**Background**
Screening laboratories run a robot day and night, but stock it with microplates and tip boxes by hand. They need a benchtop rotating microplate hotel: a motorised store that turns its stock, fetches any one plate and hands it to the robot behind it, while a person restocks from the front.

**Goals**
- At least 55 places for ware with the standard 127.76 x 85.48 mm footprint, up to 60 mm high and 350 g.
- Any plate handed over within 20 s of the host's call, and the host told whether a plate was really taken and set down.
- Whatever holds the ware comes out at the front in portions, without tools, at no more than 50 N loaded, and stands dry heat at 180 °C.
- Nothing drops when the power fails.

**Constraints**
- At most 650 mm wide, 700 mm deep and 950 mm high, without plugs and the transfer place. That place may stand out 160 mm behind.
- At most 70 kg.
- The robot grips plates by their long sides, with the plate's underside 200 to 250 mm above the bench. The back stands inside the robot's guarded cell.
- 100 to 240 V mains through an IEC 60320 C14 inlet, at most 150 W. RS-232 on a 9-pin D-sub.
- Room air, IP 20. Outside surfaces are wiped with 70% ethanol. A spilt plate must not wet the mains parts.
- 150 units a year.
- The maker is a laboratory equipment builder with its own machining, sheet metal and assembly, and contractors for moulding, casting, printing, press work, gears, coating and circuit boards. Motion parts come from catalogues.

---

## What the machine has to carry and hit

A removable stacker weighs about 12 N empty. With seven plates of 3.5 N it weighs 36.5 N. Nine of them hold 63 plates, so the main bearing carries 220 N of ware, 108 N of stackers and 65 N of platter, about 400 N.

The accuracy comes from the plate. It is 85.48 mm wide and runs between guides 86.4 mm apart, which leaves 0.46 mm a side for all errors of carousel and handler.

## Storing the plates

**1. Nine stackers of seven levels.** Eight would give 56 places, one more than asked. Nine need about 30 mm more diameter and still fit the width. Ten would add another 30 mm for places nobody asked for. The levels are 69 mm apart, which leaves 67.5 mm between ledges. A 60 mm box lifted 2 mm passes.

**2. Metal stackers that stand by their weight.** At 180 °C most plastics are out. Walls are 1 mm stainless, the back is 2 mm stainless, and foot and top are 8 mm aluminium. Each foot has a slot that drops over a strip on the platter with 0.1 mm play on each long side. A latch would be one more thing to release and sterilise. A pin in the platter enters a hole in the foot; a stacker put in backwards rides 4 mm high on it and shows the mistake.

**3. A stiff deck.** The platter turns on one crossed roller bearing under a 10 mm aluminium deck. Taken as a beam over 553 mm, the deck alone would sag 400 x 553³ / (48 x 69,000 x 33,600) = 0.6 mm, two fifths of the 1.5 mm by which the shovel's low pins pass under a plate. A 12 x 60 mm beam under the front edge would hold the same load to 0.1 mm by itself.

**4. A belt round the rim.** A central motor with an ordinary 15 arcmin gearhead would leave 1.1 mm of play at the plates' outer ends, 246 mm from the axis. Instead a toothed belt grips a plain groove in the rim by friction, at a ratio of about 17.7. With 0.48 N m usable at the motor, the platter gets 8.5 N m, of 3 needed. Friction creeps, so every stop is made on the edge of one of nine index holes and the error does not add up.

## Fetching a plate

**5. The handler in the rear right corner.** Its swivel axis must stand 340 mm from the carousel's axis. Straight behind, the depth would be 258 + 340 + 93 = 691 mm, and screw heads and connectors would use up the rest of the 700. At 47 degrees it sits in the corner that the round platter leaves free, and the depth is 600 mm.

**6. A fast screw with a brake.** Seven levels need 419 mm of lift; the 540 mm rail gives 481. A self-locking screw with 2 mm lead at 600 rpm would take 21 s for that alone. An 8 mm lead gives 80 mm/s and 5.2 s, but can run back. The handler's 30 N turns the screw with at most 30 x 8 / 2π = 38 N mm, and the motor's spring brake holds 250.

**7. A strain wave swivel.** The plate's far end is 221 mm from the swivel axis. At 15 arcmin it would wander 1 mm. A 30:1 strain wave gear with 3 arcmin keeps it to 0.2 mm.

**8. A shovel that lifts, then pulls.** A 2 mm stainless blade, 56 mm wide, goes in under the plate and rises about 5 mm, so the plate leaves its ledges before it moves. Rack and pinion give 42 / 8.5 = 4.9 N, of 2.5 needed. The reach is 141 mm into a stacker and 146.5 mm to the nest, where the plate stands 5.9 mm clear of the hood. The nest has a channel for the blade and open long sides for the gripper. One optical sensor in the handler and one in the nest report the plate.

**9. A hood as high as the cable chain.** With the lift at its top, the chain's arch reaches about 817 mm above the bench. The hood's underside is at 833.5 mm.

## Keeping spills off the mains

**10. Seals round the hub and along the deck's front.** A shaft seal stands 3 mm proud of the deck round the hub. A sponge strip closes the gap between deck and front cover, and the tray's rims back the corner seams. The power supply stands on 8 mm spacers. The handler dives through an opening in the deck that cannot be sealed, so the floor under it has drain slots.

## Making 150 a year

- **Tray, corners, cover, hood, hatch:** 1.5 mm DC01 steel, laser-cut, folded (the hatch stays flat) and powder coated; tray and hood are welded up. One bend radius, relief at the corners, press nuts, studs and standoffs for all threads but the inlet's.
- **Stacker walls:** turret-punched, because the dimples that guide the plates are formed in the same set-up.
- **Ledges:** 126 a unit, 18,900 a year, enough for a stamping tool. Two tabs are staked into the dimples.
- **Brackets, shovel, guide:** stainless 304, laser-cut; folded where needed.
- **Deck, platter, arm, table, nest, stacker ends:** milled 6061 plate, anodised. The deck's locating holes are made from one side.
- **Beam, posts, strips, rack:** sawn from flat bar, so they keep stock sections.
- **Hubs and feet:** turned. **Pinion:** hobbed brass.
- **Bought:** motors, bearings, rails, lead screw, belt, seals, sensors, cable chain, 24 V 108 W supply, switch, inlet and connectors.

## Order of assembly

1. Press nuts and studs into the tray, weld on the corners, coat, fit the feet.
2. Fit inlet, switch, serial socket, supply and controller.
3. Build bearing, seals, beam, lift motor and tower on the deck; screw the deck to the tray, then the cover.
4. Fit hub, platter, strips and pins. Lay the belt on slack and tension it in the motor bracket's slots.
5. Build the handler on the bench, lower it in and screw it to carriage and nut block. Fit the cable chain.
6. Lower the hood, screw its flanges to the deck from inside, close the hatch.
7. Set the stackers on, fit the transfer nest, teach the positions.

## Check against the brief

| Target | Verdict |
|---|---|
| 55 places | met, 63 |
| Ware 60 mm high, 350 g | met; 67.5 mm between ledges, 18 mm spare in the gate; 3.5 N bends the blade 3.5 x 87³ / (3 x 193,000 x 37.3) = 0.1 mm, of 2 mm lift |
| 20 s | not shown; the lift's longest way up and down takes 770 / 80 = 9.6 s of the estimated 18 s, the other moves are to be worked out, then timed |
| Plate reported | met, two sensors, 14.5 and 7.5 mm under the plate, with a range of 2 to 25 mm |
| Portions by hand, 50 N | met, 36.5 N, no tool |
| 180 °C | no plastic in the stacker; anodised ends to be tested over repeated cycles |
| Nothing drops | lift met, 250 against 38 N mm; the other axes move level, and a plate stopped dead at 80 mm/s hops 0.3 mm, less than the 1.5 mm pins |
| 650 x 700 x 950 mm | met, 575 x 609 x 835 over screw heads and connectors |
| 160 mm behind | met, 138 |
| 70 kg | met, about 57 kg as drawn (sheet steel 22, deck and platter 12, stackers 11, the rest 12), not the 50 kg specified; first unit to be weighed |
| Robot's grip and height | met, long sides open over 96 mm, 225 mm above the bench |
| Mains and serial interfaces | C14 inlet and D-sub met; supply and switch to be tested over the whole 100 to 240 V, once the supply's input range is fixed and the 2 A fuse worked out for 100 V |
| 150 W | met, 108 W supply, about 127 W at 85% efficiency |
| IP 20, spills, ethanol | IP 20 missed: the handler's opening, 120 mm wide, lets a 12.5 mm ball into the base; inlet, switch, supply and controller need an inner cover against fingers and splashes, not drawn yet; then spills and ethanol are to be tested |
| 150 a year | the processes above suit it; the hours a unit are to be worked out against the maker's capacity |

Trade-offs, and what four of them call for. The model still lacks all four changes: the longer ledges with a lip, the front door with its interlock switch, the hold near the stackers' tops, and the gate's shutter.
- Ledges have no front lip, so a loaded stacker must be carried upright. Tilted, it drops its plates, so safe carrying is missed: before release the ledges, which end 8 mm short of the plate's front, must reach past it and end in a lip, lower than the 2 mm by which the shovel lifts a plate clear. A plain lip doesn't fit. With 1 mm of play and 1.5 mm of steel it ends 248.8 mm out, its outer corner sweeps 252.5 mm from the carousel's axis, and the shovel's rail ends at 252 mm. To be worked out are a narrower lip or more room there, and a left and a right ledge in place of one for both sides; then the lip is to be proved on a tilted stacker before the stamping tool is ordered.
- The front has no door. At the motor's full 1.2 N m the rim could push with 83 N unless the belt slips, so the host must hold the carousel during restocking. A command is no guard, so the safety of whoever restocks is missed: before release the front needs a door whose interlock switch cuts the motors' power. The platter stands 194 mm out in front of the deck, and the door must enclose it within the 75 mm of width and 91 mm of depth that the brief leaves. Its shape, its hinges and the switch's circuit are to be worked out.
- The gate has no shutter and relies on the robot cell's guard, which covers only the back. With stackers off, an arm can reach the robot from the front through the gate, 110 x 100 mm and about 400 mm behind the hood's mouth. That safety is missed: the gate needs a shutter that is shut whenever the front door is open; its drive is to be worked out.
- A shovel that jams at the top level can push with its motor's full 0.13 N m: 130 / 8.5 = 15.3 N, and 15.3 N x 0.43 m = 6.6 N m. That tips even a full stacker, which resists with about 2.1; an empty one resists with about 0.7. Less motor current is no cure, as 0.7 / 0.43 = 1.6 N tips it and the shovel needs 2.5. Safety against tipping is missed: before release the stackers must be held near the top, by something that lets go when one is lifted. At 0.52 m it has to take 6.6 / 0.52 = 12.7 N, inward and outward. To be worked out are a frame that rises from the platter's middle and turns with it, and the catch between frame and stacker.
- A turning plate's corner passes the rear wall's plane with 1.8 mm to spare. The plate's play between pins and guides can take 0.5 mm of that, so the swing is to be checked in the first welded hood.

design.py (build123d, millimetres) builds the pieces and their assembly, and ends with product, the parts list, where each made piece names the folder of its shop programs. Its other words: bodies: what moves as one, the first standing still; joins: how the copies of a body hold; joints: a tree, each at 0 in the pose drawn; after: joints that move first; holds_by: the pair that keeps a setting, or hand, or load; lifts_off: kept on by its weight, or free to be pulled out; stops: copies that meet at the end of a range; loops: pins that close a linkage; couples: gears, screws, belts and cables; springs: their two ends; cables: drawn only; order: each copy with the way it comes from, and how far; show: about six seconds of the product at work; comes_out: pulls right out; carries: the load of its use; yearly: how many are made in a year; spec: the ratings, loads, sizes and flows of such a product. Part 1 of 3:

FILE: design.py
"""Rotating microplate hotel: nine stackers on a carousel, served by a lift with a swivelling shovel."""
from math import acos, asin, cos, degrees, dist, pi, radians, sin, tan

from build123d import *


# Base; the carousel's axis is the origin
LEFT, RIGHT, FRONT, REAR = -257, 318, -258, 342
MIDDLE = (LEFT + RIGHT) / 2
SHEET = 1.5  # thickness and inside bend radius
BEND = 2 * SHEET
RELIEF = BEND + 1
PANEL_BREAK = 0.2  # on the large panels' cut edges
FLOOR, BASE_TOP = 30, 119
FLOOR_TOP, COVER_TOP = FLOOR + SHEET, BASE_TOP + SHEET
BEVEL, BEVEL_Z = 25, 92.5
BEVEL_Y = FRONT + (COVER_TOP - BEVEL_Z) * tan(radians(BEVEL))
COVER_Y = BEVEL_Y + BEND * tan(radians(90 - BEVEL) / 2)
CORNER_W, CORNER_Y, SEAM, TOP_SEAM = 46, -238.5, 0.5, 0.3
SHELF_W, SHELF_D = 56, 30  # the rims' wide front ends back the corners' seams and roof the switch and inlet
SEAL_T, SEAL_H, SEAL_GAP = 2, 3, 1.4  # sponge strip between cover and deck
RIM_W, LIP_H = 20, 30
RIM_X = (LEFT + 11, RIGHT - 11)
COVER_SCREWS = [(x, FRONT + y) for x in RIM_X for y in (26, 183)]
APRON_SCREWS = [(MIDDLE + x, FRONT, 50) for x in (-147.5, 147.5)]
FEET = [(x, y) for x in (LEFT + 23, RIGHT - 23) for y in (FRONT + 23, REAR - 28)]
COLLAR_D, COLLAR_H, PAD_D, PAD_H = 28, 17, 26, 12
PAD_RECESS, PAD_BOSS, COLLAR_RECESS = (12, 3.5), (12, 4), (12.5, 4)
CLINCH = {3: (4.2, 6.3, 1.5), 4: (5.4, 7.9, 2), 6: (8.7, 11, 4)}  # shank, body, height
CLINCH_SHANK_L = 0.9
INLET_AT, INLET_CUT, INLET_PITCH, PLUG_OUT = (LEFT + CORNER_W / 2, FRONT, 64), (27.5, 31), 36, 40  # IEC 60320 C14
INLET_SCREWS = [(k * INLET_PITCH / 2, 0) for k in (-1, 1)]
ROCKER_CUT, ROCKER_UP = (19.2, 13), 15.5
ROCKER_PIVOT, ROCKER_TILT, ROCKER_WELL, ROCKER_PLAY, TERMINAL_T, TERMINAL_PITCH = 1, 10, -6.5, 0.1, 0.8, 7  # the bought switch snaps over centre
STEM_D, STEM_L, PLUNGER_D, PLUNGER_L, PLUNGER_PIN, PLUNGER_END = 5.5, 4.5, 3.8, 6.2, 1, 0.7  # its plunger
COIL_WIRE, COIL_D, COIL_FREE, COIL_L, COIL_RATE = 0.4, 2.8, 6.6, 4.5, 3.1  # its spring
CONTACT_Z, CONTACT_ARM, CONTACT_TAIL, CONTACT_W, CONTACT_T, CLAW_R, CLAW_EYE, CLAW_MOUTH = -9, 4, 4, 1.2, 0.8, 1, 1.04, 0.95  # its contact blade
CONTACT_TILT = degrees(asin((ROCKER_PIVOT - CONTACT_Z) / CONTACT_ARM * sin(radians(ROCKER_TILT)))) - ROCKER_TILT
PLUNGER_OUT = CONTACT_ARM * sin(radians(CONTACT_TILT)) / sin(radians(ROCKER_TILT))
PLUNGER_STROKE = PLUNGER_OUT + CONTACT_ARM + CONTACT_Z - ROCKER_PIVOT
SERIAL_AT, BLANK_AT = (RIGHT - 23, FRONT, 74), (RIGHT - 23, FRONT, 45)
SERIAL_CUT, SERIAL_PITCH, JACK_HOLE, JACK_D, JACK_PITCH = (20, 11.4), 25, 3.1, 2.84, 0.635  # D-sub 9, 4-40 UNC
SUPPLY_AT, SUPPLY_HOLES, SUPPLY_UP = (-90, -160), (105, 77), 8  # it stands clear of a wet floor
BOARD_AT, BOARD, STANDOFF_H = (130, -140), (160, 100, 1.6), 10
BOARD_HOLES = [(x, y) for x in (-75, 0, 75) for y in (-45, 45)]
STANDOFFS = [(BOARD_AT[0] + x, BOARD_AT[1] + y) for x, y in BOARD_HOLES]
POWER_PORT, SERIAL_PORT, BRAKE_PORT = (-72, -12), (45, -43), (-73, 12)  # connectors on the board
MOTOR_PORTS, SENSOR_PORTS = [(x, 43) for x in (-50, -22, 24, 52)], [(72, y) for y in (7, -6, -19, -32)]
PLATE_PORTS = [(x, -43) for x in (14, 29)]
TRAY_EARTHS = [(-220, -205 + 25 * k) for k in range(5)]  # inlet, supply, cover, deck, hood; coats are masked under the tags
COVER_EARTH, HOOD_EARTH, DECK_EARTH = (0, -120), (RIM_X[0], 228), (-150, 20)
VENT, VENT_PITCH, VENTS = (50, 4), 10, 9

# Transfer station; the nest's x points away from the gate, z = 0 is where the plate lies
STATION_W, STATION_H, STATION_D, STATION_T, STATION_Z, STATION_PITCH = 69, 44, 32, 2, 89, 36
STAND_Y, STAND_PITCH = 19, 26  # the slots in the bracket's cheeks
STAND_W, STAND_T, STAND_SCREWS = STATION_W - 2 * STATION_T, 15, (-20, 20)
ANCHOR_L, ANCHOR_T, ANCHOR_H, ANCHOR_HOLES = 130, 20, 50, (-55, 55)  # ties the bracket and the tray's rear wall to the deck
NEST_L, NEST_W, NEST_WALL, NEST_H, NEST_LEAD, NEST_R, NEST_RELIEF = 128.4, 86.4, 4, 5, 2, 3, 5  # SBS nest
NEST_DROP, NEST_GRIP, CHANNEL_W, CHANNEL_H, NEST_FLOOR = 6, 96, 62, 11, 5  # the blade sinks into the channel; the long sides are open to a gripper
NEST_SENSOR_X, NEST_LEAD_X, LEAD_HOLE, SLEEVE_D = -8, -32, 7.2, 7
WALL_GROMMET_D = 10

# Deck and hood
DECK_T, DECK_FRONT = 10, -61
DECK_TOP = BASE_TOP + DECK_T
DECK_SCREWS = [(x, y) for x in RIM_X for y in (DECK_FRONT + 10, REAR - 42)]
HOOD_TOP, LINTEL_H = 835, 72
JAMB_LEFT, JAMB_RIGHT = (LEFT + 28, 140), (RIGHT - 66, DECK_FRONT)
HOOD_FLANGE = 18
HOOD_SCREWS = [(RIM_X[0], 180), (RIM_X[0], 275), (RIM_X[1], 58), (RIM_X[1], 215)]
GATE_W, GATE_H = 110, 100
HATCH_X, HATCH_Z, HATCH_W, HATCH_H, HATCH_LAP = -32, 420, 360, 520, 20  # belt, sensors, rails and handler are serviced through it
CABLE_HOLES, CABLE_HOLE_D, GROMMET_T, GROMMET_SEAT = [(278, 45), (-20, 305)], 20, 3, 28
BEAM_L, BEAM_T, BEAM_H, BEAM_HOLES = 520, 12, 60, (-250, -85, 85, 250)  # keeps the loaded carousel in line with the lift
BEAM_Y = DECK_FRONT + BEAM_T / 2
BEAM_SCREWS = [(MIDDLE + x, BEAM_Y) for x in BEAM_HOLES]

# Carousel
PLACES, STATION = 9, 47  # the handler serves the stacker at this angle
STEP = 360 / PLACES
PLATTER_R, PLATTER_T, PLATTER_TOP = 255, 12, 146
PLATTER_Z = PLATTER_TOP - PLATTER_T
GROOVE_R, GROOVE_W = 252.5, 9.4
INDEX_R, INDEX_D = 243, 12
HOME_HOLE = STATION + 1.5 * STEP + 5
INDEX_ANGLE, INDEX_GAP = STATION + STEP / 2 + degrees(INDEX_D / 2 / INDEX_R), 1  # every stop is made on the edge of an index hole
BAR, BAR_L, BAR_HOLES, BAR_PLAY = 8, 40, (17, 31), 0.2  # square inductive sensors
EYE, EYE_PITCH = (14.5, 10, 3.5), 10  # flat optical plate sensors
KEY_AT, KEY_D, KEY_H, KEY_HOLE = (-30, 25), 4, 4, 6  # a stacker that is turned round rides on this pin
STRIP_L, STRIP_W, STRIP_T, STRIP_R, STRIP_PITCH, STRIP_PLAY, STRIP_LEAD = 100, 14, 8, 178, 50, 0.2, 1
# bolted crossed roller bearings: bore, outside, width, rollers' circle, holes, inner circle, thread, outer circle
MAIN_BEARING, SWIVEL_BEARING = (35, 95, 15, 66, 8, 45, 4, 83), (20, 70, 12, 41.5, 6, 28, 3, 57)
HUB_D, HUB_PILOT, SPIGOT_H, SPIGOT_PLAY = 58, 25, 4, 0.03
HUB_H, HUB_LEAD, HUB_SEAL_D, HUB_SEAL_H, HUB_SEAL_UP = PLATTER_Z - BASE_TOP, 1, 72, 8, 3  # the seal stands proud of the deck
DRIVE_ANGLE, DRIVE_R, DRIVE_Z, DRIVE_T, DRIVE_W = 116, 289, 158, 3, 60  # the belt leaves the rim behind the jamb
DRIVE_LEG, DRIVE_FOOT, DRIVE_SCREW_X, DRIVE_SCREW_PITCH = 38, 68, 55, 36
PULLEY_R, BELT_W, BELT_Z = 13.95, 9, PLATTER_Z + PLATTER_T / 2  # HTD 3M, 30 teeth
PULLEY_SCREW_Z = 10.1
# steppers: side, length, hole pitch, hole, boss, boss height, shaft, shaft length
NEMA23, NEMA17 = (56.4, 56, 47.14, 5.1, 38.1, 1.6, 8, 21), (42.3, 48, 31, 3, 22, 2, 8, 616)
# geared steppers: side, length, gearhead's diameter, its length, pilot, hole circle, thread, shaft, shaft length
SWIVEL_DRIVE, SHOVEL_DRIVE = (42.3, 34, 40, 30, 22, 28, 3, 8, 30), (20, 38, 22, 22, 10, 17, 2, 4, 15)

# Stacker; x points outward from its front face
WARE_L, WARE_W, WARE_H = 127.76, 85.48, 14.35  # SBS plate
STACKER_R, STACKER_H, STACKER_D, STACKER_W, END_T = 241, 532, 123, 88.4, 8
LEVELS, PITCH, FIRST_LEVEL = 7, 69, 14
WALL_T, WALL_D, WALL_FLANGE = 1, 110, 8
WINDOW_L, WINDOW_H, WINDOW_X, WINDOW_R, TOP_WINDOW_H, TOP_WINDOW_Z = 80, 54, -54, 6, 21, 506
LEDGE_L, LEDGE_W, LEDGE_T, LEDGE_R, LEDGE_X = 104, 8, 1.5, 1.5, -55
LEDGE_Z = [FIRST_LEVEL - LEDGE_T / 2 + k * PITCH for k in range(LEVELS)]
TAB_PITCH, TAB_W, TAB_HOLE, STAKE_D, STAKE_H = 46, 2.4, 3, 4.2, 0.5
DIMPLE_D, DIMPLE_H = 7, 1
WALL_SCREWS = [(x, z) for x in (-16, -94) for z in (END_T / 2, STACKER_H - END_T / 2)]
BACK_W, BACK_T, BACK_HOLES = 30, 2, [75 + 2 * PITCH * k for k in range(4)]
BACK_SCREWS = [(y, z) for y in (-9, 9) for z in (END_T / 2, STACKER_H - END_T / 2)]  # two at each end keep the stacker square
END_REAR_W, SLOT_END = 64, (6, 24)
GRIP = (64, 48)  # hand opening in the top
WARE_R = STACKER_R - STACKER_D + 0.5 + WARE_L / 2

# Lift tower
POST_X, POST_T, POST_H, CROSS_T = 278, 20, 599, 8
POST_Y, POST_W, POST_SCREWS = 0, 30, (-7.5, 7.5)
SEAT_H, RAIL_PLAY = 1, 0.1  # the rail's milled seat
COLUMN_X, COLUMN_Y, COLUMN_W, COLUMN_SCREWS, COLUMN_TOP_SCREWS = POST_X - SEAT_H, 116, 40, (-12, 8), (-13, 13)
CROSS_Z = DECK_TOP + POST_H
# profile rails: length, width, height, hole pitch, holes, screw, counterbore depth
LIFT_RAIL, SHOVEL_RAIL = (540, 15, 10, 40, 14, 3, 4.5), (170, 7, 4.8, 15, 11, 2, 2.3)
# their carriages: length, width, top, underside, hole pitch along, across, thread depth
LIFT_CAR, SHOVEL_CAR = (58.8, 32, 16, 4, 25, 25, 4), (22.5, 17, 8, 1.5, 8, 12, 2.5)
RAIL_X, RAIL_Z = POST_X - POST_T / 2, 143
STOP_D, STOP_OUT = 6, 14
STOP_Z = (RAIL_Z - STOP_D / 2, RAIL_Z + LIFT_RAIL[0] + STOP_D / 2)
LEAD_AT, LEAD_PITCH, LEAD_STARTS, NUT_CIRCLE, BUSH_D = (276, 150), 2, 4, 16, 10  # Tr8 x 8: 80 mm/s at 600 rpm
BRAKE_L = 32
LIFT_SENSOR = (COLUMN_Y - 12.5, 170)
CLIP_X, CLIP_Z, LOOM_D = 283, 250, 8
CHAIN_X, CHAIN_W, CHAIN_H, CHAIN_ROOM, CHAIN_WALL, CHAIN_R, CHAIN_PITCH, CHAIN_LINKS = 273, 16.5, 15, 10, 2.25, 28, 20, 36  # cable chain
CHAIN_FOOT, CHAIN_HOLES = 290, (6.5, 18.5)  # the fixed end; the screws, from either end
CHAIN_Y = POST_Y + POST_W / 2, POST_Y + POST_W / 2 + 2 * CHAIN_R + CHAIN_H  # the outer faces of its legs
NOTCH_X, NOTCH_Y = 284, (14, 92)  # in the crosspiece

# Handler; x points along the shovel, z = 0 is the blade's underside
SWIVEL_R, REACH, GATE_REACH, SWING = 340, 141, 146.5, STATION + 90
STROKE, OVERSWING = GATE_REACH + 1, 2  # the stops lie beyond the taught places
SWIVEL_AT = (SWIVEL_R * cos(radians(STATION)), SWIVEL_R * sin(radians(STATION)))
BLADE_Z, BLADE_LOW = PLATTER_TOP + FIRST_LEVEL + PITCH, PLATTER_TOP + END_T + 1
CAR_Z = RAIL_Z + LIFT_CAR[0] / 2 - BLADE_LOW
LIFT_RANGE = [BLADE_LOW - BLADE_Z, BLADE_LOW - BLADE_Z + LIFT_RAIL[0] - LIFT_CAR[0]]
TABLE_TOP, TABLE_T, TABLE_X, TABLE_Y = -SHOVEL_CAR[2], 8, (-79.5, 83), (-25, 19)
GUIDE_W, GUIDE_L, GUIDE_H, GUIDE_Z = NEST_W, 60, 32, TABLE_TOP - TABLE_T - SHEET
FLARE_L, FLARE_ANGLE, FLARE_Z, GUIDE_CLIP, GUIDE_EYE, TRIO_D = 10, 20, 14, (-1, 9), (0, -35.5), 6.5
SWIVEL_HUB_D, SWIVEL_HUB_H, HUB_BORE, SET_SCREW_Z = 36, 12.5, 8.03, 4.5
SWIVEL_Z = GUIDE_Z - SWIVEL_HUB_H
REGISTER_H = 1  # centres the bearing on the gearhead
ARM_TOP, ARM_T, ARM_R = SWIVEL_Z - SWIVEL_BEARING[2] + REGISTER_H, 10, 52
RECESS_D, RECESS_H = 47, 5
PEG_R, PEG_ANGLE, PEG_D, PEG_L, TRACK_W, TRACK_H = 43, -20, 6, 35, 12, 4
SLIDE_T, SLIDE_Y, SLIDE_TOP = 10, (98, 162), 36
SLIDE_X = RAIL_X - LIFT_CAR[2]
ARM_SCREWS = [(SLIDE_X - SLIDE_T / 2, y) for y in (112, 150)]
BLOCK_W, BLOCK_T, BLOCK_Z, BLOCK_PITCH, NUT_SEAT = 24, 16, 10, 12, 10.4
SLIDE_CLIP = (110, -12)
CARRIER_Z, CARRIER_H, CARRIER_STEP, CARRIER_END = 5, 25, 258, 283  # takes the chain's moving end
CARRIER_SCREWS = [(SLIDE_X - SLIDE_T / 2, SLIDE_Y[0], z) for z in (13, 22)]
SHOVEL_RAIL_X, MOTOR_X = 3, -64.5
CAR_X = SHOVEL_RAIL_X - (SHOVEL_RAIL[0] - SHOVEL_CAR[0]) / 2
BLADE_T, BLADE_W, BLADE_TIP, BLADE_TAIL, FORK_W, FORK_X = 2, 56, 86, -78.5, 34, 79
NEST_X, PIN_D, PIN_H, PIN_PITCH, PUSH_L = SWIVEL_R - WARE_R - REACH, 4, 1.5, 44, 10  # the tall pins push a plate that stands proud back to its stop
PIN_SEAT, PIN_SHANK, PIN_LEAD = 3, 2.95, 0.7
DOWEL_GRIP = 0.02  # the seats of the swivel stop and the push pins are reamed under size
PEG_SEAT, PUSH_SEAT = PEG_D - DOWEL_GRIP, PIN_D - DOWEL_GRIP
PUSH_PINS, PINS = ([(NEST_X + i * (NEST_L + PIN_D) / 2, j * PIN_PITCH / 2) for j in (-1, 1)] for i in (-1, 1))
DOG_X, DOG_L, DOG_Y, DOG_H, DOG_STOP_D = -72, 4, -22, 7, 3
DOG_STOPS = [(x, DOG_Y + BLADE_T / 2) for x in (DOG_X - (DOG_L + DOG_STOP_D) / 2, DOG_X + STROKE + (DOG_L + DOG_STOP_D) / 2)]
SHOVEL_SENSOR, SHOVEL_SENSOR_SINK, SHOVEL_LEAD_X = (BLADE_TAIL + 1.5, -13), 1, -35  # the blade's tail leaves it within 2 mm
MODULE, TEETH, BACKLASH, GEAR_W, GEAR_HUB, GEAR_BORE = 1, 17, 0.1, 5, 11, 4.02
RACK_L, RACK_W, RACK_Y, RACK_TEETH, RACK_SCREWS = 157, 8, 17, 50, (-58, 60, 76)
RACK_X, RACK_HOLE_Y = MOTOR_X + 23.5 * pi * MODULE, -4.1
MOTOR_Y = RACK_Y + MODULE * TEETH / 2
SINK, CHAMFER = 3.3, 0.5  # counterbore for M3; on turned pieces

THREAD_PITCH = {2: 0.4, 3: 0.5, 4: 0.7, 5: 0.8, 6: 1}
CLEAR, COUNTERSINK, COUNTERBORE = {2: 2.4, 3: 3.4, 4: 4.5, 5: 5.5}, {3: 6.72, 4: 8.96}, 6
UP, DOWN = (Align.CENTER, Align.CENTER, Align.MIN), (Align.CENTER, Align.CENTER, Align.MAX)
X, Y, Z = Vector(1, 0, 0), Vector(0, 1, 0), Vector(0, 0, 1)


def facing(point, way):
    return Location(Plane(point, z_dir=way))


def polar(r, angle):
    return r * cos(radians(angle)), r * sin(radians(angle))


def grid(dx, dy, at=(0, 0)):
    return [(at[0] + i * dx / 2, at[1] + j * dy / 2) for i in (-1, 1) for j in (-1, 1)]


def circle_of(d, count, start=0):
    return [polar(d / 2, start + k * 360 / count) for k in range(count)]


def rail_holes(rail):
    return [(k - (rail[4] - 1) / 2) * rail[3] for k in range(rail[4])]


def block(x, y, z, mode=Mode.ADD):
    with Locations((sum(x) / 2, sum(y) / 2, sum(z) / 2)):
        Box(abs(x[1] - x[0]), abs(y[1] - y[0]), abs(z[1] - z[0]), mode=mode)


def drill(points, d, depth, way=Z):
    """Holes into a face that looks toward way."""
    with Locations(*[facing(p, way) for p in points]):
        Cylinder(d / 2, depth, align=DOWN, mode=Mode.SUBTRACT)


def tap(points, m, depth, way=Z):
    drill(points, m, depth, way)
    drill(points, m - THREAD_PITCH[m], depth + 3 * THREAD_PITCH[m], way)


def at_z(points, z):
    return [(x, y, z) for x, y in points]


def folded(plane, points, length, t=SHEET):
    """Sheet that lies left of the points, with bends of inside radius t, extruded from the plane."""
    ways = [(Vector(b) - Vector(a)).normalized() for a, b in zip(points, points[1:])]
    left = [Vector(p) + Z.cross(u + v) * (t / (1 + u.dot(v))) for p, u, v in zip(points, ways[:1] + ways, ways + ways[-1:])]
    with BuildPart() as strip:
        with BuildSketch(plane) as section:
            Polygon(*points, *left[::-1], align=None)
            for a, b, u, v in zip(points[1:], left[1:], ways, ways[1:]):
                for corner, radius in zip((a, b), (2 * t, t) if u.cross(v).Z > 0 else (t, 2 * t)):
                    fillet(section.vertices().sort_by_distance(corner)[0], radius)
        extrude(amount=length, dir=plane.z_dir)
    return strip.part


def deburred(panel):
    """The panel with its cut edges broken on both faces; the round holes stay square for the press nuts and screws."""
    with BuildPart() as broken:
        add(panel)
        normals = {}
        for face in broken.faces():
            for edge in face.edges():
                normals.setdefault(edge, []).append(face.normal_at(edge @ 0.5))
        chamfer([edge for edge, n in normals.items() if abs(n[0].dot(n[-1])) < 0.5 and not edge.is_closed and abs(edge.length - SHEET) > 0.001], PANEL_BREAK)
    return broken.part


# Base

WALL_GROMMET = (SWIVEL_AT[0] - 55, REAR, 50)


def make_tray():
    inner = FRONT + SHEET
    with BuildPart() as tray:
        add(folded(Plane.XZ.offset(-REAR), [(LEFT + RIM_W, BASE_TOP), (LEFT, BASE_TOP), (LEFT, FLOOR), (RIGHT, FLOOR), (RIGHT, BASE_TOP), (RIGHT - RIM_W, BASE_TOP)], REAR - inner))
        with BuildSketch(Plane.YZ):
            knee, top = BEVEL_Z - SHEET * tan(radians(BEVEL / 2)), BASE_TOP - RELIEF
            Polygon((inner, knee), (inner + (top - knee) * tan(radians(BEVEL)), top), (COVER_Y + 1, top), (COVER_Y + 1, BASE_TOP), (inner, BASE_TOP), align=None)
        extrude(amount=RIGHT, both=True, mode=Mode.SUBTRACT)
        lip = LEFT + CORNER_W + 4, RIGHT - CORNER_W - 4
        block((LEFT, RIGHT), (REAR - RELIEF, REAR), (FLOOR, FLOOR + RELIEF), Mode.SUBTRACT)
        block((LEFT, RIGHT), (REAR - SHEET - 0.2, REAR), (BASE_TOP - RELIEF, BASE_TOP), Mode.SUBTRACT)
        block((lip[0] - 2, lip[1] + 2), (FRONT, inner + RELIEF), (FLOOR, FLOOR_TOP), Mode.SUBTRACT)
        add(folded(Plane.YZ.offset(lip[0]), [(inner, FLOOR + LIP_H), (inner, FLOOR), (inner + 10, FLOOR)], lip[1] - lip[0]))
        add(folded(Plane.YZ.offset(LEFT + RELIEF), [(REAR - 10, FLOOR), (REAR, FLOOR), (REAR, BASE_TOP)], RIGHT - LEFT - 2 * RELIEF))
        block((LEFT + SHEET + 0.2, RIGHT - SHEET - 0.2), (REAR - SHEET, REAR), (FLOOR + RELIEF, BASE_TOP))
        for x, inward in ((LEFT, 1), (RIGHT, -1)):
            block((x + inward * BEND, x + inward * SHELF_W), (COVER_Y + 1, COVER_Y + 1 + SHELF_D), (BASE_TOP - SHEET, BASE_TOP))
        drill(at_z(COVER_SCREWS + DECK_SCREWS, BASE_TOP), CLINCH[4][0], SHEET)
        drill(APRON_SCREWS, CLINCH[4][0], BEND, -Y)
        drill(station_screws(), CLEAR[4], SHEET, Y)
        drill([WALL_GROMMET], WALL_GROMMET_D, SHEET, Y)
        drill(at_z(FEET, FLOOR_TOP), CLINCH[6][0], SHEET)
        drill(at_z(grid(*SUPPLY_HOLES, SUPPLY_AT), FLOOR_TOP), CLEAR[3], SHEET)
        drill(at_z(STANDOFFS, FLOOR_TOP), 4.2, SHEET)
        drill(at_z(TRAY_EARTHS, FLOOR_TOP), 4, SHEET)
        with BuildSketch(Plane.XY.offset(FLOOR)):
            with Locations((MIDDLE, 30), SWIVEL_AT, (BOARD_AT[0] - 10, BOARD_AT[1] + 12)):  # air comes in, also under the drivers; what is spilt down the well runs out
                with GridLocations(VENT_PITCH, 1, VENTS, 1):
                    SlotOverall(*VENT, rotation=90)
        extrude(amount=SHEET, mode=Mode.SUBTRACT)
    return tray.part


def station_screws():
    return [(SWIVEL_AT[0] + k * STATION_PITCH / 2, REAR, STATION_Z) for k in (-1, 1)]


def corner_blank(x):
    return folded(Plane.YZ.offset(x), [(CORNER_Y, COVER_TOP), (BEVEL_Y, COVER_TOP), (FRONT, BEVEL_Z), (FRONT, FLOOR)], CORNER_W)


ROCKER = Pos(LEFT + CORNER_W / 2, FRONT, BEVEL_Z) * Rot(90 - BEVEL, 0, 0) * Pos(0, ROCKER_UP, 0)
PIVOT, STEM = ROCKER * Pos(0, 0, ROCKER_PIVOT), Rot(0, 180 - ROCKER_TILT, 0)
PLUNGER, CONTACT = PIVOT * STEM, ROCKER * Pos(0, 0, CONTACT_Z) * Rot(0, CONTACT_TILT, 0)
INLET, SERIAL, BLANK = (Pos(p) * Rot(90, 0, 0) for p in (INLET_AT, SERIAL_AT, BLANK_AT))


def make_mains_corner():
    with BuildPart() as corner:
        add(corner_blank(LEFT))
        with Locations(ROCKER):
            Box(*ROCKER_CUT, BEND, mode=Mode.SUBTRACT)
        with BuildSketch(Plane(INLET)):
            RectangleRounded(*INLET_CUT, 2)
            with Locations(*INLET_SCREWS):
                Circle(1.5)  # tapped M3
        extrude(amount=-SHEET, mode=Mode.SUBTRACT)
    return corner.part


def make_data_corner():
    with BuildPart() as corner:
        add(corner_blank(RIGHT - CORNER_W))
        with BuildSketch(Plane(SERIAL), Plane(BLANK)):
            RectangleRounded(*SERIAL_CUT, 2)
            SlotCenterToCenter(SERIAL_PITCH, JACK_HOLE)
        extrude(amount=-SHEET, mode=Mode.SUBTRACT)
    return corner.part


def make_cover():
    inset = CORNER_W + SEAM
    with BuildPart() as cover:
        add(folded(Plane.YZ.offset(LEFT + inset), [(DECK_FRONT - SEAL_GAP, COVER_TOP), (BEVEL_Y, COVER_TOP), (FRONT, BEVEL_Z), (FRONT, FLOOR)], RIGHT - LEFT - 2 * inset))
        block((LEFT, RIGHT), (CORNER_Y + TOP_SEAM, DECK_FRONT - SEAL_GAP), (BASE_TOP, COVER_TOP))
        drill(at_z(COVER_SCREWS, COVER_TOP), CLEAR[4], SHEET)
        drill(APRON_SCREWS, CLEAR[4], SHEET, -Y)
        drill([(*COVER_EARTH, COVER_TOP)], 4, SHEET)
    return cover.part


def make_foot_collar():
    with BuildPart() as collar:
        Cylinder(COLLAR_D / 2, COLLAR_H, align=UP)
        chamfer(collar.edges().filter_by(GeomType.CIRCLE), CHAMFER)
        drill([(0, 0, COLLAR_H)], 6, COLLAR_H)  # tapped M6
        drill([(0, 0, 0)], *COLLAR_RECESS, -Z)
    return collar.part


def make_foot_pad():
    with BuildPart() as pad:
        Cylinder(PAD_D / 2, PAD_H, align=UP)
        chamfer(pad.edges().filter_by(GeomType.CIRCLE), 2 * CHAMFER)
        Cylinder(PAD_BOSS[0] / 2, PAD_H + PAD_BOSS[1], align=UP)
        chamfer(pad.edges().group_by(Axis.Z)[-1], CHAMFER)
        Hole(3)  # tapped M6
        drill([(0, 0, 0)], *PAD_RECESS, -Z)
    return pad.part


def make_station_bracket():
    w = STATION_W / 2
    with BuildPart() as bracket:
        add(folded(Plane.XY.offset(-STATION_H / 2), [(-w, STATION_D), (-w, 0), (w, 0), (w, STATION_D)], STATION_H, STATION_T))
        with BuildSketch(Plane.YZ):
            with Locations((STAND_Y, -STAND_PITCH / 2), (STAND_Y, STAND_PITCH / 2)):
                SlotOverall(16, CLEAR[5])
        extrude(amount=w, both=True, mode=Mode.SUBTRACT)
        with BuildSketch(Plane.XZ):
            with GridLocations(STATION_PITCH, 1, 2, 1):
                SlotOverall(16, CLEAR[4], rotation=90)
        extrude(amount=-STATION_T, mode=Mode.SUBTRACT)
    return bracket.part


NEST = Pos(SWIVEL_AT[0], SWIVEL_AT[1] + NEST_X + GATE_REACH, BLADE_Z + BLADE_T - NEST_DROP) * Rot(0, 0, 90)
STAND = Pos(SWIVEL_AT[0], REAR + STAND_Y, STATION_Z)
STAND_TOP = NEST.position.Z - CHANNEL_H - NEST_FLOOR - STATION_Z
NEST_SCREWS = [(STAND.position.Y - NEST.position.Y, y) for y in STAND_SCREWS]
ANCHOR = Pos(SWIVEL_AT[0], REAR - SHEET - ANCHOR_T / 2, BASE_TOP)
ANCHOR_SCREWS = [(ANCHOR.position.X + x, ANCHOR.position.Y) for x in ANCHOR_HOLES]


def eye_screws(x, y):
    return [(x + k * EYE_PITCH / 2, y) for k in (-1, 1)]


def make_anchor():
    with BuildPart() as anchor:
        Box(ANCHOR_L, ANCHOR_T, ANCHOR_H, align=DOWN)
        tap([(x, 0, 0) for x in ANCHOR_HOLES], 4, 8)
        tap([Vector(p) - ANCHOR.position - SHEET * Y for p in station_screws()], 4, 10, Y)
    return anchor.part


def make_stand():
    with BuildPart() as stand:
        block((-STAND_W / 2, STAND_W / 2), (-STAND_T / 2, STAND_T / 2), (-STATION_H / 2, STAND_TOP))
        tap([(x, 0, STAND_TOP) for x in STAND_SCREWS], 4, 9)
        for side in (-1, 1):
            tap([(side * STAND_W / 2, 0, k * STAND_PITCH / 2) for k in (-1, 1)], 5, 11, X * side)
        drill([(k * STATION_PITCH / 2, STAND_T / 2, 0) for k in (-1, 1)], 8, STAND_T, Y)  # a key reaches the bracket's screws
    return stand.part


def make_nest():
    length, width = NEST_L + 2 * NEST_WALL, NEST_W + 2 * NEST_WALL
    with BuildPart() as nest:
        with BuildSketch(Plane.XY.offset(NEST_H)):
            RectangleRounded(length, width, NEST_R)
        extrude(amount=-NEST_H - CHANNEL_H - NEST_FLOOR)
        with BuildSketch():
            RectangleRounded(NEST_L, NEST_W, NEST_R)
        extrude(amount=NEST_H, mode=Mode.SUBTRACT)
        chamfer(nest.faces().sort_by(Axis.Z)[-1].inner_wires()[0].edges(), NEST_LEAD)
        drill(at_z(grid(NEST_L - NEST_R, NEST_W - NEST_R), NEST_H), NEST_RELIEF, NEST_H)
        Box(NEST_GRIP, width, NEST_H, align=UP, mode=Mode.SUBTRACT)
        block((-length, length), (-CHANNEL_W / 2, CHANNEL_W / 2), (-CHANNEL_H, NEST_H), Mode.SUBTRACT)
        for points, d in ((NEST_SCREWS, CLEAR[4]), ([(NEST_LEAD_X, 0)], LEAD_HOLE), (eye_screws(NEST_SENSOR_X, 0), 2)):  # the last are tapped
            drill(at_z(points, -CHANNEL_H), d, NEST_FLOOR)
    return nest.part


def make_board():
    with BuildPart() as board:
        Box(*BOARD, align=UP)
        drill(at_z(BOARD_HOLES, BOARD[2]), 3.2, BOARD[2])
    return board.part


# Deck and hood

INDEX = Rot(0, 0, INDEX_ANGLE) * Pos(INDEX_R, 0, PLATTER_Z - INDEX_GAP - BAR)
HATCH = Pos(HATCH_X, REAR, HATCH_Z) * Rot(-90, 0, 0)
HATCH_SCREWS = [(i * (HATCH_W + HATCH_LAP) / 2, j * (HATCH_H / 2 - HATCH_LAP)) for i in (-1, 1) for j in (-1, 0, 1)]
DRIVE = Rot(0, 0, DRIVE_ANGLE) * Pos(DRIVE_R, 0, 0)
DRIVE_SCREWS = [tuple((DRIVE * Pos(DRIVE_SCREW_X, k * DRIVE_SCREW_PITCH / 2)).position)[:2] for k in (-1, 1)]
TOWER_SCREWS = [(POST_X, POST_Y + y) for y in POST_SCREWS] + [(COLUMN_X, COLUMN_Y + y) for y in COLUMN_SCREWS]
CROSS_SCREWS = TOWER_SCREWS[:2] + [(COLUMN_X, COLUMN_Y + y) for y in COLUMN_TOP_SCREWS]
WELL = [(176, 319), (176, 200), (230, 160), (230, 92), (255, 92), (255, 190), (296, 190), (296, 319)]  # the handler dives here


def make_deck():
    with BuildPart() as deck:
        with BuildSketch(Plane.XY.offset(BASE_TOP)) as plan:
            with Locations((MIDDLE, (DECK_FRONT + REAR) / 2)):
                RectangleRounded(RIGHT - LEFT, REAR - DECK_FRONT, BEND)
            Polygon(*WELL, align=None, mode=Mode.SUBTRACT)
            fillet(plan.face().inner_wires()[0].vertices(), 6)
            Circle(HUB_SEAL_D / 2, mode=Mode.SUBTRACT)
        extrude(amount=DECK_T)
        for points, d in ((CABLE_HOLES, CABLE_HOLE_D), ([LEAD_AT], NEMA17[4] + 0.1), (grid(NEMA17[2], NEMA17[2], LEAD_AT), CLEAR[3]), (TOWER_SCREWS, CLEAR[5]),
                          (circle_of(MAIN_BEARING[7], MAIN_BEARING[4]) + HOOD_SCREWS, 4), (DRIVE_SCREWS, 5), ([polar(INDEX_R + x, INDEX_ANGLE) for x in BAR_HOLES], 3)):  # the last three are tapped
            drill(at_z(points, DECK_TOP), d, DECK_T)
        drill(at_z(CABLE_HOLES, DECK_TOP), GROMMET_SEAT, DECK_T - GROMMET_T)
        with BuildSketch(Plane(INDEX)):
            SlotCenterPoint((BAR_L / 2 + BAR / 2, 0), (-BAR / 2, 0), BAR + BAR_PLAY)  # the index sensor's bed sets its gap
        extrude(amount=BAR, mode=Mode.SUBTRACT)
        with Locations(*at_z(DECK_SCREWS + BEAM_SCREWS + ANCHOR_SCREWS + [DECK_EARTH], DECK_TOP)):
            CounterSinkHole(CLEAR[4] / 2, COUNTERSINK[4] / 2, counter_sink_angle=90)
    return deck.part


def make_beam():
    with BuildPart() as beam:
        Box(BEAM_L, BEAM_T, BEAM_H, align=DOWN)
        tap([(x, 0, 0) for x in BEAM_HOLES], 4, 8)
    return beam.part


def hood_plan():
    return [JAMB_RIGHT, (RIGHT, JAMB_RIGHT[1]), (RIGHT, REAR), (LEFT, REAR), (LEFT, JAMB_LEFT[1]), JAMB_LEFT]


def make_hood():
    with BuildPart() as hood:
        add(folded(Plane.XY.offset(DECK_TOP), hood_plan(), HOOD_TOP - SHEET - DECK_TOP))
        for x, inward, front in ((LEFT, 1, JAMB_LEFT[1]), (RIGHT, -1, JAMB_RIGHT[1])):
            block((x, x + inward * RELIEF), (front, REAR), (DECK_TOP, DECK_TOP + RELIEF), Mode.SUBTRACT)
            flange = [(x, DECK_TOP + 10), (x, DECK_TOP), (x + inward * HOOD_FLANGE, DECK_TOP)]
            add(folded(Plane.XZ.offset(RELIEF - REAR), flange[::inward], REAR - front - 2 * RELIEF))
        drill(at_z(HOOD_SCREWS, DECK_TOP + SHEET), CLEAR[4], SHEET)
        drill([(*HOOD_EARTH, DECK_TOP + SHEET)], 4, SHEET)
        with BuildSketch(Plane.XZ.offset(-REAR)):
            with Locations((SWIVEL_AT[0], BLADE_Z - 20 + GATE_H / 2)):
                RectangleRounded(GATE_W, GATE_H, 10)
        extrude(amount=SHEET, mode=Mode.SUBTRACT)
        with BuildSketch(Plane(HATCH)):
            RectangleRounded(HATCH_W, HATCH_H, 10)
            with Locations(*HATCH_SCREWS):
                Circle(CLINCH[4][0] / 2)
        extrude(amount=-SHEET, mode=Mode.SUBTRACT)
    return hood.part


def make_hatch():
    with BuildPart() as hatch:
        with BuildSketch():
            RectangleRounded(HATCH_W + 2 * HATCH_LAP, HATCH_H + 2 * HATCH_LAP, 10)
            with Locations(*HATCH_SCREWS):
                Circle(CLEAR[4] / 2, mode=Mode.SUBTRACT)
        extrude(amount=SHEET)
    return hatch.part


def make_hood_top():
    along, span = (Vector(JAMB_RIGHT) - Vector(JAMB_LEFT)).normalized(), dist(JAMB_LEFT, JAMB_RIGHT)
    lintel = Plane((*JAMB_LEFT, HOOD_TOP), x_dir=Z.cross(along), z_dir=along)
    with BuildPart() as top:
        with BuildSketch(Plane.XY.offset(HOOD_TOP - SHEET)) as plan:
            Polygon(*hood_plan(), align=None)
            fillet([v for v in plan.vertices() if v.X < LEFT + 1 or v.X > RIGHT - 1], BEND)
        extrude(amount=SHEET)
        with Locations(lintel.location):
            block((-RELIEF, RELIEF), (-BEND, BEND), (-1, span + 0.5), Mode.SUBTRACT)
        add(folded(lintel.offset(0.2), [(10, 0), (0, 0), (0, -LINTEL_H)], span - 1))
    return top.part


# Carousel

STRIP_SCREWS = [polar(STRIP_R + k * STRIP_PITCH / 2, STATION + n * STEP) for n in range(PLACES) for k in (-1, 1)]
STACKERS = [Rot(0, 0, STATION + k * STEP) * Pos(STACKER_R, 0, PLATTER_TOP) for k in range(PLACES)]
KEYS = [tuple((place * Pos(*KEY_AT)).position)[:2] for place in STACKERS]


def make_platter():
    with BuildPart() as platter:
        with BuildSketch(Plane.XZ):
            with Locations((HUB_PILOT / 2, PLATTER_T / 2)):
                Rectangle(PLATTER_R - HUB_PILOT / 2, PLATTER_T, align=(Align.MIN, Align.CENTER))
            with Locations((PLATTER_R, PLATTER_T / 2)):
                Rectangle(2 * (PLATTER_R - GROOVE_R), GROOVE_W, mode=Mode.SUBTRACT)
        revolve(axis=Axis.Z)
        drill(at_z(circle_of(2 * INDEX_R, PLACES, STATION + STEP / 2) + [polar(INDEX_R, HOME_HOLE)], PLATTER_T), INDEX_D, PLATTER_T)
        drill(at_z(STRIP_SCREWS, PLATTER_T), 3, PLATTER_T)  # tapped M3
        drill(at_z(KEYS, PLATTER_T), KEY_D, PLATTER_T)
        with Locations(*at_z(circle_of(MAIN_BEARING[5], MAIN_BEARING[4]), PLATTER_T)):
            CounterSinkHole(CLEAR[4] / 2, COUNTERSINK[4] / 2, counter_sink_angle=90)
    return platter.part


def make_hub():
    with BuildPart() as hub:
        Cylinder(HUB_D / 2, HUB_H, align=UP)
        chamfer(hub.edges().group_by(Axis.Z)[0], HUB_LEAD)  # leads into the seal
        Cylinder((HUB_PILOT - SPIGOT_PLAY) / 2, HUB_H + SPIGOT_H, align=UP)
        Cylinder((MAIN_BEARING[0] - SPIGOT_PLAY) / 2, SPIGOT_H, align=DOWN)
        ends = hub.edges().group_by(Axis.Z)
        chamfer(ends[0] + ends[-1], CHAMFER)
        drill(at_z(circle_of(MAIN_BEARING[5], MAIN_BEARING[4]), HUB_H), CLEAR[4], HUB_H)
    return hub.part


def make_strip():
    with BuildPart() as strip:
        Box(STRIP_L, STRIP_W, STRIP_T, align=UP)
        chamfer(strip.edges().group_by(Axis.Z)[-1], STRIP_LEAD)
        with Locations((-STRIP_PITCH / 2, 0, STRIP_T), (STRIP_PITCH / 2, 0, STRIP_T)):
            CounterSinkHole(CLEAR[3] / 2, COUNTERSINK[3] / 2, counter_sink_angle=90)
    return strip.part


def make_drive_bracket():
    with BuildPart() as bracket:
        add(folded(Plane.XZ.offset(-DRIVE_W / 2), [(-DRIVE_W / 2, DRIVE_Z - DRIVE_T), (DRIVE_LEG, DRIVE_Z - DRIVE_T), (DRIVE_LEG, DECK_TOP), (DRIVE_FOOT, DECK_TOP)], DRIVE_W, DRIVE_T))
        drill([(0, 0, DRIVE_Z)], NEMA23[4] + 0.3, DRIVE_T)
        drill(at_z(grid(NEMA23[2], NEMA23[2]), DRIVE_Z), CLEAR[5], DRIVE_T)
        with BuildSketch(Plane.XY.offset(DECK_TOP)):
            with Locations((DRIVE_SCREW_X, 0)):
                with GridLocations(1, DRIVE_SCREW_PITCH, 1, 2):
                    SlotOverall(12, CLEAR[5])  # belt tension
        extrude(amount=DRIVE_T, mode=Mode.SUBTRACT)
    return bracket.part


# Stacker

def make_wall(side=1):
    dimples = [facing((LEDGE_X + k * TAB_PITCH / 2, 0, z), -Y) for z in LEDGE_Z for k in (-1, 1)]
    with BuildPart() as wall:
        add(folded(Plane.XY, [(-WALL_D, 0), (0, 0), (0, WALL_FLANGE)], STACKER_H, WALL_T))
        with BuildSketch(Plane.XZ):
            with Locations(*[(WINDOW_X, z + PITCH / 2) for z in LEDGE_Z]):
                RectangleRounded(WINDOW_L, WINDOW_H, WINDOW_R)
            with Locations((WINDOW_X, TOP_WINDOW_Z)):
                RectangleRounded(WINDOW_L, TOP_WINDOW_H, WINDOW_R)
            with Locations(*WALL_SCREWS):
                Circle(CLEAR[3] / 2)
        extrude(amount=-WALL_T, mode=Mode.SUBTRACT)
        for sunk, mode in ((0, Mode.ADD), (WALL_T, Mode.SUBTRACT)):  # dimples guide the plates and hide the staked tabs
            with Locations(*[place * Pos(0, 0, -sunk) for place in dimples]):
                Cone(DIMPLE_D / 2 + DIMPLE_H, DIMPLE_D / 2, DIMPLE_H, align=UP, mode=mode)
        with Locations(*dimples):
            Cylinder(TAB_HOLE / 2, 4 * WALL_T, mode=Mode.SUBTRACT)
        if side < 0:
            mirror(about=Plane.XZ, mode=Mode.REPLACE)
    return wall.part


def make_left_wall():
    return make_wall(1)


def make_right_wall():
    return make_wall(-1)


def make_ledge(staked=True):
    tail = 0 if staked else pi * STAKE_D ** 2 / 4 * STAKE_H / (TAB_W * LEDGE_T)
    with BuildPart() as ledge:
        with BuildSketch(Plane.XY.offset(-LEDGE_T / 2)):
            RectangleRounded(LEDGE_L, LEDGE_W, LEDGE_R, align=(Align.CENTER, Align.MAX))
            with GridLocations(TAB_PITCH, 1, 2, 1):
                Rectangle(TAB_W, WALL_T + tail, align=(Align.CENTER, Align.MIN))
        extrude(amount=LEDGE_T)
        if staked:
            with Locations(*[facing((k * TAB_PITCH / 2, WALL_T, 0), Y) for k in (-1, 1)]):
                Cylinder(STAKE_D / 2, STAKE_H, align=UP)
    return ledge.part


def end_plate():
    w, rear = STACKER_W / 2, END_REAR_W / 2
    with BuildPart() as plate:
        with BuildSketch():
            Polygon((0, -w), (0, w), (-WALL_D, w), (-STACKER_D, rear), (-STACKER_D, -rear), (-WALL_D, -w), align=None)
        extrude(amount=END_T)
        for side in (-1, 1):
            tap([(x, side * w, END_T / 2) for x, z in WALL_SCREWS[::2]], 3, 8, Y * side)
        tap([(-STACKER_D, y, z) for y, z in BACK_SCREWS[::2]], 3, 5, -X)
    return plate.part


def make_stacker_foot():
    length = STRIP_L + 3 * STRIP_PLAY
    with BuildPart() as foot:
        add(end_plate())
        with BuildSketch():
            with Locations((STRIP_R - STACKER_R, 0)):
                Rectangle(length, STRIP_W + STRIP_PLAY)
                with GridLocations(length - SLOT_END[0], 1, 2, 1):
                    SlotOverall(SLOT_END[1], SLOT_END[0], rotation=90)
        extrude(amount=END_T, mode=Mode.SUBTRACT)
        drill([(*KEY_AT, 0)], KEY_HOLE, KEY_H + 0.5, -Z)
    return foot.part


def make_stacker_top():
    with BuildPart() as top:
        add(end_plate())
        with BuildSketch():
            with Locations((LEDGE_X, 0)):
                RectangleRounded(*GRIP, 12)
        extrude(amount=END_T, mode=Mode.SUBTRACT)
    return top.part


def make_back():
    with BuildPart() as back:
        block((-BACK_T, 0), (-BACK_W / 2, BACK_W / 2), (0, STACKER_H))
        drill([(0, y, z) for y, z in BACK_SCREWS], CLEAR[3], BACK_T, X)
        drill([(0, 0, z) for z in BACK_HOLES], 4.5, BACK_T, X)
    return back.part


# Lift

def make_post():
    with BuildPart() as post:
        Box(POST_T, POST_W, POST_H, align=UP)
        tap([(0, y, 0) for y in POST_SCREWS], 5, 12, -Z)
        tap([(0, y, POST_H) for y in POST_SCREWS], 5, 14)
        tap([(CLIP_X - POST_X, POST_W / 2, CLIP_Z - DECK_TOP)], 4, 9, Y)
        tap([(CHAIN_X - POST_X, POST_W / 2, CHAIN_FOOT + z - DECK_TOP) for z in CHAIN_HOLES], 3, 7, Y)
    return post.part

def make_column():
    seat, w, low = RAIL_X - COLUMN_X, (LIFT_RAIL[1] + RAIL_PLAY) / 2, RAIL_Z - DECK_TOP
    with BuildPart() as column:
        Box(POST_T, COLUMN_W, POST_H, align=UP)
        block((-POST_T, seat), (-w, w), (0, POST_H), Mode.SUBTRACT)
        tap([(0, y, 0) for y in COLUMN_SCREWS], 5, 12, -Z)
        tap([(0, y, POST_H) for y in COLUMN_TOP_SCREWS], 5, 14)
        tap([(seat, 0, low + LIFT_RAIL[0] / 2 + z) for z in rail_holes(LIFT_RAIL)], 3, 7.5, -X)
        drill([(seat, 0, z - DECK_TOP) for z in STOP_Z], STOP_D, POST_T, -X)
        drill([(-POST_T / 2, LIFT_SENSOR[0] - COLUMN_Y, LIFT_SENSOR[1] - DECK_TOP)], 5, POST_T, -X)  # tapped M5 x 0.5
    return column.part


def make_crosspiece():
    with BuildPart() as cross:
        with BuildSketch() as plan:
            x0, x1, y0, y1 = RAIL_X - 2, NOTCH_X + 16, POST_Y - 24, LEAD_AT[1] + 10
            Polygon((x0 - 10, y0), (x1, y0), (x1, y1), (x0, y1), (x0, NOTCH_Y[1]), (NOTCH_X, NOTCH_Y[1]), (NOTCH_X, NOTCH_Y[0]), (x0 - 10, NOTCH_Y[0]), align=None)  # the chain rises through its notch
            fillet(plan.vertices(), 4)
        extrude(amount=CROSS_T)
        drill(at_z(CROSS_SCREWS, CROSS_T), CLEAR[5], CROSS_T)
        drill([(*LEAD_AT, CROSS_T)], BUSH_D, CROSS_T)  # H7; the bush is sold oversize to press into it
    return cross.part


CAR_SCREWS = grid(LIFT_CAR[5], LIFT_CAR[4], (COLUMN_Y, CAR_Z))
BLOCK_SCREWS = [(LEAD_AT[1] + k * BLOCK_PITCH / 2, BLOCK_Z + BLOCK_T / 2) for k in (-1, 1)]


def make_lift_plate():
    with BuildPart() as plate:
        block((SLIDE_X - SLIDE_T, SLIDE_X), SLIDE_Y, (ARM_TOP, SLIDE_TOP))
        for points, d, depth in ((CAR_SCREWS, CLEAR[3], SLIDE_T), (CAR_SCREWS, COUNTERBORE, SINK), (BLOCK_SCREWS, CLEAR[4], SLIDE_T), ([SLIDE_CLIP], 4, SLIDE_T)):  # the last is tapped
            drill([(SLIDE_X - SLIDE_T, *p) for p in points], d, depth, -X)
        tap(at_z(ARM_SCREWS, ARM_TOP), 5, 12, -Z)
        tap(CARRIER_SCREWS, 3, 7.5, -Y)
    return plate.part


def chain_screws(y, z):
    return [(CHAIN_X, y, z + up) for up in CHAIN_HOLES]


def make_carrier():
    with BuildPart() as carrier:
        y, low = SLIDE_Y[0], CHAIN_Y[1] + SHEET
        add(folded(Plane.XY.offset(CARRIER_Z), [(CARRIER_END, low), (CARRIER_STEP, low), (CARRIER_STEP, y), (SLIDE_X - SLIDE_T, y)], CARRIER_H))
        drill(CARRIER_SCREWS, CLEAR[3], SHEET, Y)
        drill(chain_screws(low, CARRIER_Z), CLINCH[3][0], SHEET, Y)
    return carrier.part


def make_nut_block():
    with BuildPart() as nut:
        block((SLIDE_X - LEAD_AT[0], BLOCK_W / 2), (-BLOCK_W / 2, BLOCK_W / 2), (0, BLOCK_T))
        drill([(0, 0, BLOCK_T)], NUT_SEAT, BLOCK_T)
        tap(at_z(circle_of(NUT_CIRCLE, 4, 45), 0), 3, 8, -Z)
        tap([(SLIDE_X - LEAD_AT[0], y - LEAD_AT[1], BLOCK_T / 2) for y, z in BLOCK_SCREWS], 4, 11, -X)
    return nut.part


# Handler

PEG_HOME = STATION + 180 + PEG_ANGLE
TRACK_PAST = OVERSWING - degrees((TRACK_W - PEG_D) / 2 / PEG_R)
SWIVEL_SENSOR = polar(PEG_R, PEG_HOME)  # the peg covers it while the handler faces the stacker, and on to the stop
HUB_SCREWS = circle_of(SWIVEL_BEARING[5], SWIVEL_BEARING[4], 30)
GEAR_SCREWS, MOTOR_SCREWS = circle_of(SWIVEL_DRIVE[5], 4, 45), circle_of(SHOVEL_DRIVE[5], 4, 45)


def make_arm():
    x, y = SLIDE_X - SWIVEL_AT[0], SLIDE_Y[0] + 4 - SWIVEL_AT[1]
    with BuildPart() as arm:
        with BuildSketch() as plan:
            Circle(ARM_R)
            Polygon((x - 15, y), (x + 1, y), (x + 1, 0), (-ARM_R / 2, 0), (-ARM_R / 2, -ARM_R), (x - 15, -75), align=None)
            fillet(plan.vertices().filter_by_position(Axis.Y, y - 1, -1), 6)
        extrude(amount=-ARM_T)
        with BuildSketch():
            SlotArc(CenterArc((0, 0), PEG_R, PEG_HOME + TRACK_PAST, -2 * TRACK_PAST - SWING, mode=Mode.PRIVATE), TRACK_W)  # its ends stop the swivel
        extrude(amount=-TRACK_H, mode=Mode.SUBTRACT)
        drill([(0, 0, 0)], SWIVEL_BEARING[1] + SPIGOT_PLAY, REGISTER_H)
        drill([(0, 0, 0)], RECESS_D, RECESS_H)
        for points, d in (([(0, 0)], SWIVEL_DRIVE[4] + SPIGOT_PLAY), (GEAR_SCREWS, CLEAR[3]), ([(px - SWIVEL_AT[0], py - SWIVEL_AT[1]) for px, py in ARM_SCREWS], CLEAR[5]),
                          (circle_of(SWIVEL_BEARING[7], SWIVEL_BEARING[4]), 3), ([SWIVEL_SENSOR], 5)):  # the last two are tapped
            drill(at_z(points, 0), d, ARM_T)
    return arm.part


def make_swivel_hub():
    with BuildPart() as hub:
        Cylinder(SWIVEL_HUB_D / 2, SWIVEL_HUB_H, align=UP)
        Cylinder((SWIVEL_BEARING[0] - SPIGOT_PLAY) / 2, SPIGOT_H, align=DOWN)
        chamfer(hub.edges().group_by(Axis.Z)[0], CHAMFER)
        drill([(0, 0, SWIVEL_HUB_H)], HUB_BORE, SWIVEL_HUB_H + SPIGOT_H)
        drill(at_z(HUB_SCREWS, SWIVEL_HUB_H), CLEAR[3], SWIVEL_HUB_H)
        drill([(SWIVEL_HUB_D / 2, 0, SET_SCREW_Z)], 4, SWIVEL_HUB_D / 2, X)  # tapped M4
    return hub.part


def sensor_bed():
    return SlotCenterPoint(((TABLE_X[0] + SHOVEL_LEAD_X) / 2, SHOVEL_SENSOR[1]), (SHOVEL_LEAD_X, SHOVEL_SENSOR[1]), BAR + BAR_PLAY, mode=Mode.PRIVATE)


def make_table():
    with BuildPart() as table:
        block(TABLE_X, TABLE_Y, (-TABLE_T, 0))
        for corners, r in zip(table.edges().filter_by(Axis.Z).group_by(Axis.Y), (4, 8)):  # at the lowest level they swing past the platter's rim
            fillet(corners, r)
        with Locations(*HUB_SCREWS):
            CounterBoreHole(CLEAR[3] / 2, COUNTERBORE / 2, SINK)
        tap([(SHOVEL_RAIL_X + x, 0, 0) for x in rail_holes(SHOVEL_RAIL)], 2, 4.5)
        for points, d in (([(x, RACK_Y + RACK_HOLE_Y) for x in RACK_SCREWS], CLEAR[2]), (DOG_STOPS, DOG_STOP_D), ([polar(PEG_R, PEG_ANGLE)], PEG_SEAT), ([(SHOVEL_LEAD_X, SHOVEL_SENSOR[1])], LEAD_HOLE),
                          ([(SHOVEL_SENSOR[0] + x, SHOVEL_SENSOR[1]) for x in BAR_HOLES], 3)):  # the last are tapped
            drill(at_z(points, 0), d, TABLE_T)
        with BuildSketch():
            add(sensor_bed())
        extrude(amount=-SHOVEL_SENSOR_SINK, mode=Mode.SUBTRACT)
    return table.part


def make_guide():
    w, knee = GUIDE_W / 2 + SHEET, Vector(GUIDE_L / 2 + BEND, GUIDE_W / 2)
    flare = folded(Plane.XY.offset(FLARE_Z), [(0, knee.Y), knee, knee + polar(FLARE_L, FLARE_ANGLE)], GUIDE_H - FLARE_Z)
    with BuildPart() as guide:
        add(folded(Plane.YZ.offset(-GUIDE_L / 2), [(-w, GUIDE_H), (-w, 0), (w, 0), (w, GUIDE_H)], GUIDE_L))
        fillet(guide.edges().filter_by(Axis.Y).group_by(Axis.Z)[-1].group_by(Axis.X)[0], 8)
        add([flare, flare.mirror(Plane.XZ)])
        drill(at_z(HUB_SCREWS, SHEET), CLEAR[3], SHEET)
        drill(at_z(eye_screws(*GUIDE_EYE), SHEET), 2, SHEET)  # tapped M2
        drill([(GUIDE_CLIP[0], w, GUIDE_CLIP[1])], CLEAR[4], SHEET, Y)
    return guide.part
